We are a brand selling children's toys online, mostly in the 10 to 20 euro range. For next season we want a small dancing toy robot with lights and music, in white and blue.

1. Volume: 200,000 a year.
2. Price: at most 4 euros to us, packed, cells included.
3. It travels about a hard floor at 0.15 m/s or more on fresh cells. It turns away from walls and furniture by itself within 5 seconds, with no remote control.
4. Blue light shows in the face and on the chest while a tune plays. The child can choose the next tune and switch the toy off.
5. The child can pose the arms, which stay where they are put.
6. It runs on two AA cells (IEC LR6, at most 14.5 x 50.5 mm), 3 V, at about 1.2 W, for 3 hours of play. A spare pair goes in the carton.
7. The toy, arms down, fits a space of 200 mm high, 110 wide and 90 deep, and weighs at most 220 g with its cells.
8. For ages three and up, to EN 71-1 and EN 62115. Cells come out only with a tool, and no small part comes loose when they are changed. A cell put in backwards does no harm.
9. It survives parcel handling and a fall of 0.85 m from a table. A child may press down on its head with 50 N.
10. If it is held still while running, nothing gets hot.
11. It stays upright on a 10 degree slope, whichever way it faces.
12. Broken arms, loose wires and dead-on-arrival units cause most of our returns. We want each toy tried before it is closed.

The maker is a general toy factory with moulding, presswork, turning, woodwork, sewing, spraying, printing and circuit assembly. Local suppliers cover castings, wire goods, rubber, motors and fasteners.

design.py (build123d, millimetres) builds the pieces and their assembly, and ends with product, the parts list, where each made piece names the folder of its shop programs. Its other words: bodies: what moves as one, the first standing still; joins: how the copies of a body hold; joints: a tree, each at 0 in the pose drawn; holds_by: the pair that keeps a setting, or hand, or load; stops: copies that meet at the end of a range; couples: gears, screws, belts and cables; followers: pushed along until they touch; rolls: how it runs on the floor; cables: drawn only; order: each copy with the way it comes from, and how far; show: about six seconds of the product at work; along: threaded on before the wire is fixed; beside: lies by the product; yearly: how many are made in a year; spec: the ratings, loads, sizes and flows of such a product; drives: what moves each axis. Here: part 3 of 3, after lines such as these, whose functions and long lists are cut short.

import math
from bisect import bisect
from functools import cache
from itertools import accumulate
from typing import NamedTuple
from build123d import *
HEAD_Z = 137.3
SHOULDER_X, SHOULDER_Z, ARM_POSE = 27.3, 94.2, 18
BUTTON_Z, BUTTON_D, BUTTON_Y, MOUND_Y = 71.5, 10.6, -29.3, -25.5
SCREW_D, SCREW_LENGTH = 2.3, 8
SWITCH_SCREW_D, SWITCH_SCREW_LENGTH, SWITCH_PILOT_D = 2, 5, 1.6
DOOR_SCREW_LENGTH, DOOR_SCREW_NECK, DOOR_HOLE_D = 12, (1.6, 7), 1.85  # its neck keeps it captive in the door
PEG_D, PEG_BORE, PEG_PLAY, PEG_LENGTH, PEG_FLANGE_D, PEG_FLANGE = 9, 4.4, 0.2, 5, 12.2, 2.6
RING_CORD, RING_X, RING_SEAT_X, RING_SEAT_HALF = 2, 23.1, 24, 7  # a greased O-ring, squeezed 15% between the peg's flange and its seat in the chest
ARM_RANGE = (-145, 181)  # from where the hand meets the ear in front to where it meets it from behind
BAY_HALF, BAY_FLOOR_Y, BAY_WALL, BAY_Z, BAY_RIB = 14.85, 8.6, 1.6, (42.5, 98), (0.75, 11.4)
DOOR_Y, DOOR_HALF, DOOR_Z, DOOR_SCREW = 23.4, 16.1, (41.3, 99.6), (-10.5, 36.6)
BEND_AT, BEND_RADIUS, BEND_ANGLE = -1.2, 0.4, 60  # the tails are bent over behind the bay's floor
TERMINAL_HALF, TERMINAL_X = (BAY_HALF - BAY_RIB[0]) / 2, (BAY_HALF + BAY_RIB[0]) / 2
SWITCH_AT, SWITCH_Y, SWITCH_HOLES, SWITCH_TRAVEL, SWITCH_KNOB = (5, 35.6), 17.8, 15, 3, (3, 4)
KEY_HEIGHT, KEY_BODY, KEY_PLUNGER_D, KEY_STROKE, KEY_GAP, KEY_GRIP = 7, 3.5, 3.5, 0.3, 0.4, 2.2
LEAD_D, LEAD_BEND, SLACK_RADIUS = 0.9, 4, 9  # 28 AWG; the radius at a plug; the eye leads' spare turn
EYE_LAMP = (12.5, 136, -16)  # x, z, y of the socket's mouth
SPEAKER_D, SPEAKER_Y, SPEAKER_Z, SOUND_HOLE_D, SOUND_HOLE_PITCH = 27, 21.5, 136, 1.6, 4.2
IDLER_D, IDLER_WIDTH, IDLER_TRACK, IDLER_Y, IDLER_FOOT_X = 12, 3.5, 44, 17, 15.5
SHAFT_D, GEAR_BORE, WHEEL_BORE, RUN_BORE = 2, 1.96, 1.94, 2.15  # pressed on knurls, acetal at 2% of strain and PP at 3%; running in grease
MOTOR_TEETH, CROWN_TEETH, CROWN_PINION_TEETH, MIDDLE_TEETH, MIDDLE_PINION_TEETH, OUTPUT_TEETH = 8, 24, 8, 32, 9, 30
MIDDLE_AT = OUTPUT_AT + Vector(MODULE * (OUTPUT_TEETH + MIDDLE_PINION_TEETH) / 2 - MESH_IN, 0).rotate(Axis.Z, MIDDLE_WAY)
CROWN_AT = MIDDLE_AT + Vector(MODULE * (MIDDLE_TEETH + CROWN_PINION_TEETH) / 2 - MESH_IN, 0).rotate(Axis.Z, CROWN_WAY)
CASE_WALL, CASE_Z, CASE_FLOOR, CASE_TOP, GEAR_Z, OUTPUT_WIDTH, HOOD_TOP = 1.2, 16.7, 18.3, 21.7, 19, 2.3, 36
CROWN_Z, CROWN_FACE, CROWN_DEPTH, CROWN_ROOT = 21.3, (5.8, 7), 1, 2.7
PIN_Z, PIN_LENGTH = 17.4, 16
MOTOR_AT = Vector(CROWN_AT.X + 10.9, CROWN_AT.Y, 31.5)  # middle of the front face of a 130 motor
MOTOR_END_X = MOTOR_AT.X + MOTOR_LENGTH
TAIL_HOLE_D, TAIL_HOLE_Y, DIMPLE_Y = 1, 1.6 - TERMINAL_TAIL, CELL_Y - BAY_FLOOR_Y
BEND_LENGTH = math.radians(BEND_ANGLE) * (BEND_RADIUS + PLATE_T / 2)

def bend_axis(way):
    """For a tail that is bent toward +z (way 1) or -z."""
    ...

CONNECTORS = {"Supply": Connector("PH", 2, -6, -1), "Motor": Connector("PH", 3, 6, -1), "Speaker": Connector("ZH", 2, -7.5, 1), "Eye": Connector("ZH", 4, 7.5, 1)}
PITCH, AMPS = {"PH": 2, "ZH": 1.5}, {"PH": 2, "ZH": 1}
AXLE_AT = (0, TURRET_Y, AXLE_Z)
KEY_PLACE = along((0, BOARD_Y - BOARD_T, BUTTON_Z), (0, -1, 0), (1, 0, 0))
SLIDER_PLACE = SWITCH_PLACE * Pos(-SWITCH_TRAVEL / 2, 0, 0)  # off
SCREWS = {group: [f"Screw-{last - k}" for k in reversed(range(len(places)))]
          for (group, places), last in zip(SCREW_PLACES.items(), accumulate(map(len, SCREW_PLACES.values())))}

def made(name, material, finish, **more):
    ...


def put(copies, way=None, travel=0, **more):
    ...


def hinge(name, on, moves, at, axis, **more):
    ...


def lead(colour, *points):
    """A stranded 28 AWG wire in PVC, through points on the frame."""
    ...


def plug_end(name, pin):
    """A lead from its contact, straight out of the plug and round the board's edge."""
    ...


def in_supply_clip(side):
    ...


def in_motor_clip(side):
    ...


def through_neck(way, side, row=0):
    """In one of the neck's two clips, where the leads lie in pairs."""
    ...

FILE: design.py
def spare_turn(y, way):
    """An eye lead's slack, which lets the face lie beside the head: one turn, entered and left upward, that swings toward -x."""
    return [(SLACK_RADIUS * math.cos(k * math.pi / 3), y + way * k * 0.16, HEAD_Z - 5 + SLACK_RADIUS * math.sin(k * math.pi / 3)) for k in range(7)]


def eye_lead(colour, pin, side, row, *to_lamp):
    start = plug_end("Eye", pin)
    neck = through_neck(1, side, row)
    return lead(colour, *start, (start[-1] + Vector(neck[0])) / 2 + (0.4, 1.2, row - 2.4), *neck, *spare_turn(9.5 - 2 * pin, -1), *to_lamp)


def arm_steps(side, ring_, inward):
    behind = (0, math.cos(math.radians(ARM_POSE)), -math.sin(math.radians(ARM_POSE)))
    return {"group": f"{side.lower()} arm", "steps": [put(f"{side} arm front-1"), put(f"{side} hand-1", behind, 20), put(f"{side} arm back-1", behind, 25),
                                                     put(SCREWS[f"{side.lower()} arm"], behind, 25), put(ring_, inward, 8)]}


UP, DOWN, AHEAD, BEHIND, LEFT, RIGHT = (0, 0, 1), (0, 0, -1), (0, -1, 0), (0, 1, 0), (1, 0, 0), (-1, 0, 0)
WHITE, BLUE, BLACK, NATURAL = "#eef0f6 plastic", "#1424b8 clear plastic", "black plastic", "#f2efe4 plastic"
MOTOR, SWITCH, KEY = "130 brushed DC motor 3 V 0.3 A, 8000 rpm at 0.5 mNm, knurled shaft 2 x 7", "slide switch 1P2T in the outline of SS-12F15, 6 V DC 1 A", "tact switch 6 x 6 x 7, 1.6 N"
TAIL_AT = [Vertex(0, TAIL_HOLE_Y + BEND_LENGTH, 0).rotate(bend_axis(1), BEND_ANGLE).center() + (way * TERMINAL_X, BAY_FLOOR_Y, BAY_Z[0]) for way in (1, -1)]
SWITCH_PIN = [(SWITCH_AT[0] + x, SWITCH_Y - 8, SWITCH_AT[1]) for x in (3, 0)]
MOTOR_TAG = [(MOTOR_END_X + 2.2, MOTOR_AT.Y + y, MOTOR_AT.Z + 6) for y in (-3.5, 3.5)]
LAMP_LEG = [(way * EYE_LAMP[0] + x, EYE_LAMP[2] + 5, EYE_LAMP[1]) for way in (1, -1) for x in (-1.27, 1.27)]
SPEAKER_TAG = [(x, SPEAKER_Y - 4, SPEAKER_Z - 9.3) for x in (-2.5, 2.5)]

product = {
    "name": "Dancing toy robot with lights and music",
    "yearly": 200000,
    "pieces": {
        **made("Body front", "ABS", WHITE, set=True), **made("Body back", "ABS", WHITE), **made("Battery door", "ABS", WHITE),
        **made("Head front", "ABS", WHITE, set=True), **made("Head back", "ABS", WHITE),
        **made("Left arm front", "ABS", WHITE), **made("Left arm back", "ABS", WHITE), **made("Right arm front", "ABS", WHITE), **made("Right arm back", "ABS", WHITE),
        **made("Visor", "ABS", BLUE), **made("Ear cap", "ABS", BLUE), **made("Chest lens", "ABS", BLUE), **made("Belly button", "ABS", BLUE),
        **made("Left hand", "ABS", BLUE), **made("Right hand", "ABS", BLUE),
        **made("Floor plate", "ABS", WHITE), **made("Gearbox case", "ABS", BLACK), **made("Gearbox lid", "ABS", BLACK),
        **made("Turret body", "acetal (POM)", NATURAL), **made("Turret cover", "ABS", WHITE), **made("Switch cap", "ABS", BLACK),
        **made("Motor pinion", "acetal (POM)", NATURAL), **made("Crown gear", "acetal (POM)", NATURAL), **made("Middle gear", "acetal (POM)", NATURAL),
        **made("Output gear", "acetal (POM)", NATURAL), **made("Bevel gear", "acetal (POM)", NATURAL),
        **made("Drive wheel", "PP", WHITE), **made("Idler wheel", "PP", WHITE), **made("Free idler", "PP", WHITE), **made("Tyre", "TPE", "black rubber"),
        **made("Drive shaft", "cold-heading steel C10C", "nickel steel"), **made("Drive axle", "cold-heading steel C10C", "nickel steel"),
        **made("Idler axle", "cold-heading steel C10C", "nickel steel"),
        **made("Terminal plate", "steel DC01", "nickel steel", set=True), **made("Bridge plate", "steel DC01", "nickel steel", set=True),
        **made("Contact spring", "spring steel", "nickel steel"),
        **made("Sound board", "FR4", "green plastic"),
        "Screw": {"bought": f"TAPPING {SCREW_D}x{SCREW_LENGTH}"},
        "Switch screw": {"bought": f"TAPPING {SWITCH_SCREW_D}x{SWITCH_SCREW_LENGTH}"},
        "Door screw": {"bought": f"captive thread-forming screw {SCREW_D} x {DOOR_SCREW_LENGTH}, necked", "finish": "nickel steel", "material": "steel", "grams": 0.4,
                       "threads": [{"male": True, "d": SCREW_D, "pitch": -1, "from": [0, 0, -DOOR_SCREW_NECK[1]], "to": [0, 0, -DOOR_SCREW_LENGTH]}]},
        "Gear pin": {"bought": f"ISO2338 {SHAFT_D}x{PIN_LENGTH}"},
        "Friction ring": {"bought": f"ORING {PEG_D}x{RING_CORD}"},
        "Cell": {"bought": "CELL AA", "finish": "#232c6e paint"},
        "Spare cell": {"bought": "CELL AA", "finish": "#232c6e paint"},
        "Eye lamp": {"bought": "LED 3", "finish": "clear"},
        "Motor can": {"bought": MOTOR, "finish": "zinc steel", "material": "steel", "grams": 16},
        "Motor shaft": {"bought": MOTOR, "finish": "steel", "material": "steel", "grams": 0.85},
        "Motor capacitor": {"bought": "ceramic disc capacitor 100 nF 50 V", "finish": "#d08a3a paint", "material": "ceramic", "grams": 0.1},
        "Speaker": {"bought": "speaker 27 mm, 8 ohm 0.25 W", "finish": BLACK, "material": "ABS", "grams": 4},
        "Switch body": {"bought": SWITCH, "finish": "nickel steel", "material": "steel", "grams": 0.9},
        "Switch slider": {"bought": SWITCH, "finish": BLACK, "material": "PA6", "grams": 0.1},
        "Key body": {"bought": KEY, "finish": BLACK, "material": "PA6", "grams": 0.2},
        "Key plunger": {"bought": KEY, "finish": BLACK, "material": "PA6", "grams": 0.05},
        **{f"{name} {half}": {"bought": f"JST {series} {kind}, {ways} ways, {AMPS[series]} A", "finish": NATURAL, "material": "PA6", "grams": grams}
           for name, (series, ways, *_) in CONNECTORS.items() for half, kind, grams in (("socket", "side-entry socket", 0.25), ("plug", "keyed crimp plug", 0.15))},
    },
    "bodies": {
        "frame": ["Body back-1"],
        "left arm": ["Left arm front-1", "Left arm back-1", "Left hand-1", "Friction ring-1", *SCREWS["left arm"]],
        "right arm": ["Right arm front-1", "Right arm back-1", "Right hand-1", "Friction ring-2", *SCREWS["right arm"]],
        "turret": ["Turret body-1", "Turret cover-1", *SCREWS["turret"]],
        "drive axle": ["Drive axle-1", "Bevel gear-2", "Drive wheel-1", "Tyre-1", "Drive wheel-2", "Tyre-2"],
        "drive shaft": ["Drive shaft-1", "Bevel gear-1", "Output gear-1"],
        "middle gear": ["Middle gear-1"],
        "crown gear": ["Crown gear-1"],
        "rotor": ["Motor shaft-1", "Motor pinion-1"],
        "idler axle": ["Idler axle-1", "Idler wheel-1"],
        "free idler": ["Free idler-1"],
        "slider": ["Switch slider-1", "Switch cap-1"],
        "button": ["Belly button-1"],
        "plunger": ["Key plunger-1"],
    },
    "joins": [
        ["Body front-1", "Chest lens-1", "stake"], ["Head front-1", "Visor-1", "stake"],
        ["Chest lens-1", "Body front-1", "glue"], ["Visor-1", "Head front-1", "glue"],  # solvent, round their flanges
        ["Speaker-1", "Head back-1", "glue"], ["Eye lamp-1", "Visor-1", "glue"], ["Eye lamp-2", "Visor-1", "glue"],
        ["Motor pinion-1", "Motor shaft-1", "press"], ["Motor capacitor-1", "Motor can-1", "solder"],
        ["Output gear-1", "Drive shaft-1", "press"], ["Bevel gear-1", "Drive shaft-1", "press"],
        ["Bevel gear-2", "Drive axle-1", "press"], ["Drive wheel-1", "Drive axle-1", "press"], ["Drive wheel-2", "Drive axle-1", "press"],
        ["Tyre-1", "Drive wheel-1", "press"], ["Tyre-2", "Drive wheel-2", "press"],  # stretched over the rims
        ["Idler wheel-1", "Idler axle-1", "press"],
        ["Terminal plate-1", "Body back-1", "stake"], ["Terminal plate-2", "Body back-1", "stake"], ["Bridge plate-1", "Body back-1", "stake"],  # by their bent tails
        ["Contact spring-1", "Bridge plate-1", "solder"], ["Contact spring-2", "Terminal plate-2", "solder"],
        ["Key body-1", "Sound board-1", "solder"], *([f"{name} socket-1", "Sound board-1", "solder"] for name in CONNECTORS),
        *([f"{name} plug-1", f"{name} socket-1", "press"] for name in CONNECTORS),  # their friction locks
    ],
    "joints": [
        hinge("drive shaft", "frame", "drive shaft", AXLE_AT, UP),
        hinge("turret", "drive shaft", "turret", AXLE_AT, UP),  # its journal runs in the gearbox case, round the shaft
        hinge("drive axle", "turret", "drive axle", AXLE_AT, LEFT),
        hinge("middle gear", "frame", "middle gear", (MIDDLE_AT.X, MIDDLE_AT.Y, GEAR_Z), UP),
        hinge("crown gear", "frame", "crown gear", (CROWN_AT.X, CROWN_AT.Y, CROWN_Z), UP),
        hinge("rotor", "frame", "rotor", MOTOR_AT, LEFT),
        hinge("idler axle", "frame", "idler axle", (0, IDLER_Y, IDLER_D / 2), LEFT),
        hinge("free idler", "frame", "free idler", (-IDLER_TRACK / 2, IDLER_Y, IDLER_D / 2), LEFT),  # it turns on the idler axle, which turns in the frame
        hinge("left shoulder", "frame", "left arm", (SHOULDER_X, 0, SHOULDER_Z), LEFT, range=ARM_RANGE, holds_by=["Friction ring-1", "Body front-1"]),
        hinge("right shoulder", "frame", "right arm", (-SHOULDER_X, 0, SHOULDER_Z), LEFT, range=ARM_RANGE, holds_by=["Friction ring-2", "Body front-1"]),
        {"name": "switch", "type": "slide", "on": "frame", "moves": "slider", "at": list(SLIDER_PLACE.position), "axis": LEFT, "range": [0, SWITCH_TRAVEL],
         "holds_by": ["Switch slider-1", "Switch body-1"]},
        {"name": "button", "type": "slide", "on": "frame", "moves": "button", "at": [0, MOUND_Y, BUTTON_Z], "axis": BEHIND, "range": [0, KEY_GAP + KEY_STROKE],
         "holds_by": "hand"},  # the key's dome pushes it back as far as the gap, in which it floats
        {"name": "key", "type": "slide", "on": "frame", "moves": "plunger", "at": list(KEY_PLACE.position), "axis": BEHIND, "range": [0, KEY_STROKE],
         "holds_by": ["Key plunger-1", "Key body-1"]},
    ],
    "followers": [{"joint": "key", "between": ["Key plunger-1", "Belly button-1"], "toward": -1}],
    "stops": [
        *({"joint": f"{side.lower()} shoulder", "at": at, "between": [f"{side} hand-1", ear_cap]}
          for side, ear_cap in (("Left", "Ear cap-1"), ("Right", "Ear cap-2")) for at in ARM_RANGE),
        *({"joint": "switch", "at": at, "between": ["Switch slider-1", "Switch body-1"]} for at in (0, SWITCH_TRAVEL)),
        {"joint": "button", "at": 0, "between": ["Belly button-1", "Body front-1"]},
        {"joint": "button", "at": KEY_GAP + KEY_STROKE, "between": ["Belly button-1", "Key plunger-1"]},
        {"joint": "key", "at": KEY_STROKE, "between": ["Key plunger-1", "Key body-1"]},
    ],
    # The drive shaft turns the wheels or, when they are held back, the whole turret: so the turret's angle counts from the shaft.
    "couples": [
        {"follows": "drive axle", "drive": "turret", "ratio": 1, "between": ["Bevel gear-2", "Bevel gear-1"]},
        {"follows": "middle gear", "drive": "drive shaft", "ratio": -OUTPUT_TEETH / MIDDLE_PINION_TEETH, "between": ["Middle gear-1", "Output gear-1"]},
        {"follows": "crown gear", "drive": "middle gear", "ratio": -MIDDLE_TEETH / CROWN_PINION_TEETH, "between": ["Crown gear-1", "Middle gear-1"]},
        {"follows": "rotor", "drive": "crown gear", "ratio": CROWN_TEETH / MOTOR_TEETH, "between": ["Motor pinion-1", "Crown gear-1"]},
    ],
    # 0.5 mNm at 8000 rpm through 40 to 1, less the gears' losses; the peak is at stall
    "drives": [{"joint": "drive shaft", "by": ["Motor can-1", "Motor shaft-1"], "rated": 0.012, "peak": 0.036, "speed": 1200}],
    "rolls": {"along": AHEAD, "wheels": [["drive axle", "Tyre-1", "Tyre-2"], ["idler axle", "Idler wheel-1"], ["free idler", "Free idler-1"]], "driven_by": "drive axle"},
    "beside": ["Spare cell-1", "Spare cell-2"],

    # Cell rail: 3 V from two AA cells in series, 0.4 A running and 0.9 A at stall, through the slide switch (the only stop), the supply plug and the resettable fuse.
    # Motor: a 5 A MOSFET, by the motor plug's red and blue leads. The chip ramps it up over 0.4 s, so the switch closes on the capacitors alone;
    # if its shunt shows over 0.45 A for 0.3 s, the chip cuts it until the belly button is pressed. Speaker: a transistor, by the yellow leads.
    # Lamps: 60 mA from the same rail, through a choke that a second MOSFET chops. It pumps the three blue lamps to 4.5 V, each behind its own resistor:
    # 12 mA a lamp on new cells, and 8 mA on a rail of 2 V. The eyes hang on the green and white leads; the chest lamp and the key sit on the board. No brake, encoder or fan.
    "cables": [
        lead("red", TAIL_AT[0], (10.1, 3.7, 44.3), (13.4, 2.1, 44.2), (18.5, 3.5, 42.8), (19.2, 7.9, 39.1), (16.3, 9.5, 36.7), (11.8, 9.8, 35.7), SWITCH_PIN[0]),
        lead("red", SWITCH_PIN[1], (1.8, 9.1, 36.8), (-0.7, 8.4, 38), (-3.8, 6.4, 40.9), (-5, 5, 44.6), *in_supply_clip(1), (-5.3, 1, 52.9), (-5.1, -2.6, 51.8), *plug_end("Supply", 2)[::-1]),
        lead("black", TAIL_AT[1], (-6.9, 5.2, 46.4), *in_supply_clip(-1), (-6.6, 1, 52.9), (-6.9, -2.6, 51.8), *plug_end("Supply", 1)[::-1]),
        lead("red", *plug_end("Motor", 1), (4, -3, 49), (4.6, -2.4, 45.2), (7.4, -4.2, 42.2), *in_motor_clip(-1), (18, -5.2, 42.2), (22.4, -6.6, 42.6), (24.6, -7.3, 41), MOTOR_TAG[0]),
        lead("blue", *plug_end("Motor", 3), (7.6, -2.8, 49.4), (6.4, -1.2, 46.2), (7.6, -2.8, 42.6), *in_motor_clip(1), (18, -3, 42.2), (22.4, -1.6, 42.6), (24.6, -0.9, 41), MOTOR_TAG[1]),
        lead("yellow", *plug_end("Speaker", 1), (-5.2, -0.6, 100.6), *through_neck(-1, 1), (-1.2, 7.2, 118.6), (1.2, 12.6, 124.2), SPEAKER_TAG[1]),
        lead("yellow", *plug_end("Speaker", 2), (-6.4, -0.4, 100.6), *through_neck(-1, -1), (-2.8, 7.2, 118.6), (-2.4, 12.6, 124.2), SPEAKER_TAG[0]),
        eye_lead("green", 1, 1, 0, (10.7, 3.6, 137.9), (12.5, -3.3, 139.2), (13.4, -8.2, 137.4), LAMP_LEG[1]),
        eye_lead("white", 2, -1, 0, (10.1, 2.5, 136.7), (10.7, -3.3, 138), (11.1, -8.1, 136.9), LAMP_LEG[0]),
        eye_lead("green", 3, 1, 1, (6.5, 0.9, 140.1), (-2, -0.9, 143.1), (-10.2, -3.8, 140), (-12.9, -8.2, 137.3), LAMP_LEG[2]),
        eye_lead("white", 4, -1, 1, (6.2, -1.2, 139), (-1.5, -2.5, 141.5), (-8, -5, 139.1), (-10.3, -8.5, 137.1), LAMP_LEG[3]),
    ],
    "order": [
        {"group": "idlers", "steps": [put("Idler axle-1"), put("Free idler-1", LEFT, 52), put("Idler wheel-1", LEFT, 8)]},
        {"group": "left wheel", "steps": [put("Drive wheel-1"), put("Tyre-1", LEFT, 8)]},
        {"group": "right wheel", "steps": [put("Drive wheel-2"), put("Tyre-2", RIGHT, 8)]},
        {"group": "axle", "steps": [put("Drive axle-1"), put("Bevel gear-2", RIGHT, 20), put("@left wheel", LEFT, 10), put("@right wheel", RIGHT, 10)]},
        {"group": "shaft", "steps": [put("Drive shaft-1"), put("Bevel gear-1", DOWN, 6)]},
        # The turret is still open below, so that an anvil bears on the shaft's end while the output gear is pressed on.
        {"group": "case", "steps": [put("Gearbox case-1"), put("Turret body-1", DOWN, 16), put("@shaft", DOWN, 20), put("Output gear-1", UP, 15)]},
        {"group": "motor", "steps": [put(["Motor can-1", "Motor shaft-1"]), put("Motor pinion-1", RIGHT, 10), put("Motor capacitor-1", UP, 8)]},
        {"group": "drive", "steps": [
            put("Floor plate-1"), put("@idlers", UP, 20), put("@case", UP, 20), put(SCREWS["case"], UP, 25),
            put(["Gear pin-1", "Gear pin-2"], UP, 20), put("Middle gear-1", UP, 20), put("Crown gear-1", UP, 20),
            put("@motor", UP, 20), put("Gearbox lid-1", UP, 25), put(SCREWS["lid"], UP, 30),
            put("@axle", DOWN, 20), put("Turret cover-1", DOWN, 15), put(SCREWS["turret"], DOWN, 16)]},
        arm_steps("Left", "Friction ring-1", RIGHT), arm_steps("Right", "Friction ring-2", LEFT),
        {"group": "board", "steps": [put("Sound board-1"), put(["Key body-1", "Key plunger-1"], AHEAD, 8), put([f"{name} socket-1" for name in CONNECTORS], AHEAD, 8)]},
        {"group": "front", "steps": [put("Body front-1"), put("Chest lens-1", BEHIND, 30)]},
        {"group": "bridge", "steps": [put("Bridge plate-1"), put("Contact spring-1", DOWN, 8)]},
        {"group": "minus", "steps": [put("Terminal plate-2"), put("Contact spring-2", UP, 8)]},
        {"group": "face", "steps": [put("Head front-1"), put("Visor-1", BEHIND, 35), put(["Eye lamp-1", "Eye lamp-2"], BEHIND, 25)]},
        {"group": "nape", "steps": [put("Head back-1"), put("Speaker-1", AHEAD, 40), put(["Ear cap-1", "Ear cap-2"], AHEAD, 20)]},
        put("Body back-1"), put("Terminal plate-1", BEHIND, 30), put("@minus", BEHIND, 30), put("@bridge", BEHIND, 30),
        put("Switch cap-1", AHEAD, 45), put(["Switch body-1", "Switch slider-1"], AHEAD, 45), put(["Switch screw-1", "Switch screw-2"], AHEAD, 45),
        put("@drive", AHEAD, 50), put("@board", AHEAD, 20), put(SCREWS["board"], AHEAD, 20), put("@nape", BEHIND, 35),
        # The robot lies open on its back, with the face beside it: it is plugged and tried before the fronts go on.
        put(["Supply plug-1", "Motor plug-1"], DOWN, 6), put(["Speaker plug-1", "Eye plug-1"], UP, 6),
        put("@left arm", AHEAD, 40), put("@right arm", AHEAD, 40), put("Belly button-1", AHEAD, 10), put("@front", AHEAD, 60), put("@face", AHEAD, 35),
        put(SCREWS["body"], BEHIND, 60), put(SCREWS["head"], BEHIND, 50),
        put(["Cell-1", "Cell-2"], BEHIND, 25),
        put("Battery door-1", turn={"at": [0, DOOR_Y, DOOR_Z[1]], "axis": LEFT, "angle": 5}, path=[[0, 0, -2.2], [0, 15, 0]]),
        put("Door screw-1", BEHIND, 24),  # the maker drives it into the loose door, until its neck runs free, and it comes on with the door
        put("Spare cell-1", UP, 20), put("Spare cell-2", UP, 20),
    ],
    "show": [
        {"move": {"left shoulder": -110, "right shoulder": -60}, "seconds": 1},
        {"move": {"switch": SWITCH_TRAVEL}, "seconds": 0.3},
        {"light": True, "move": {"button": KEY_GAP + KEY_STROKE}, "seconds": 0.3},
        {"light": True, "move": {"button": 0, "drive shaft": -360, "turret": 360}, "seconds": 1},
        {"light": True, "move": {"drive shaft": -720}, "seconds": 1.5},
        {"light": True, "move": {"drive shaft": -1080, "turret": 720}, "seconds": 1},
        {"move": {"switch": 0, "left shoulder": 0, "right shoulder": 0}, "seconds": 1},
    ],
    "spec": {"grams": 180, "size": [None, None, 174], "volts": 3, "watts": 1.2, "run_hours": 3, "use": "toy"},
}
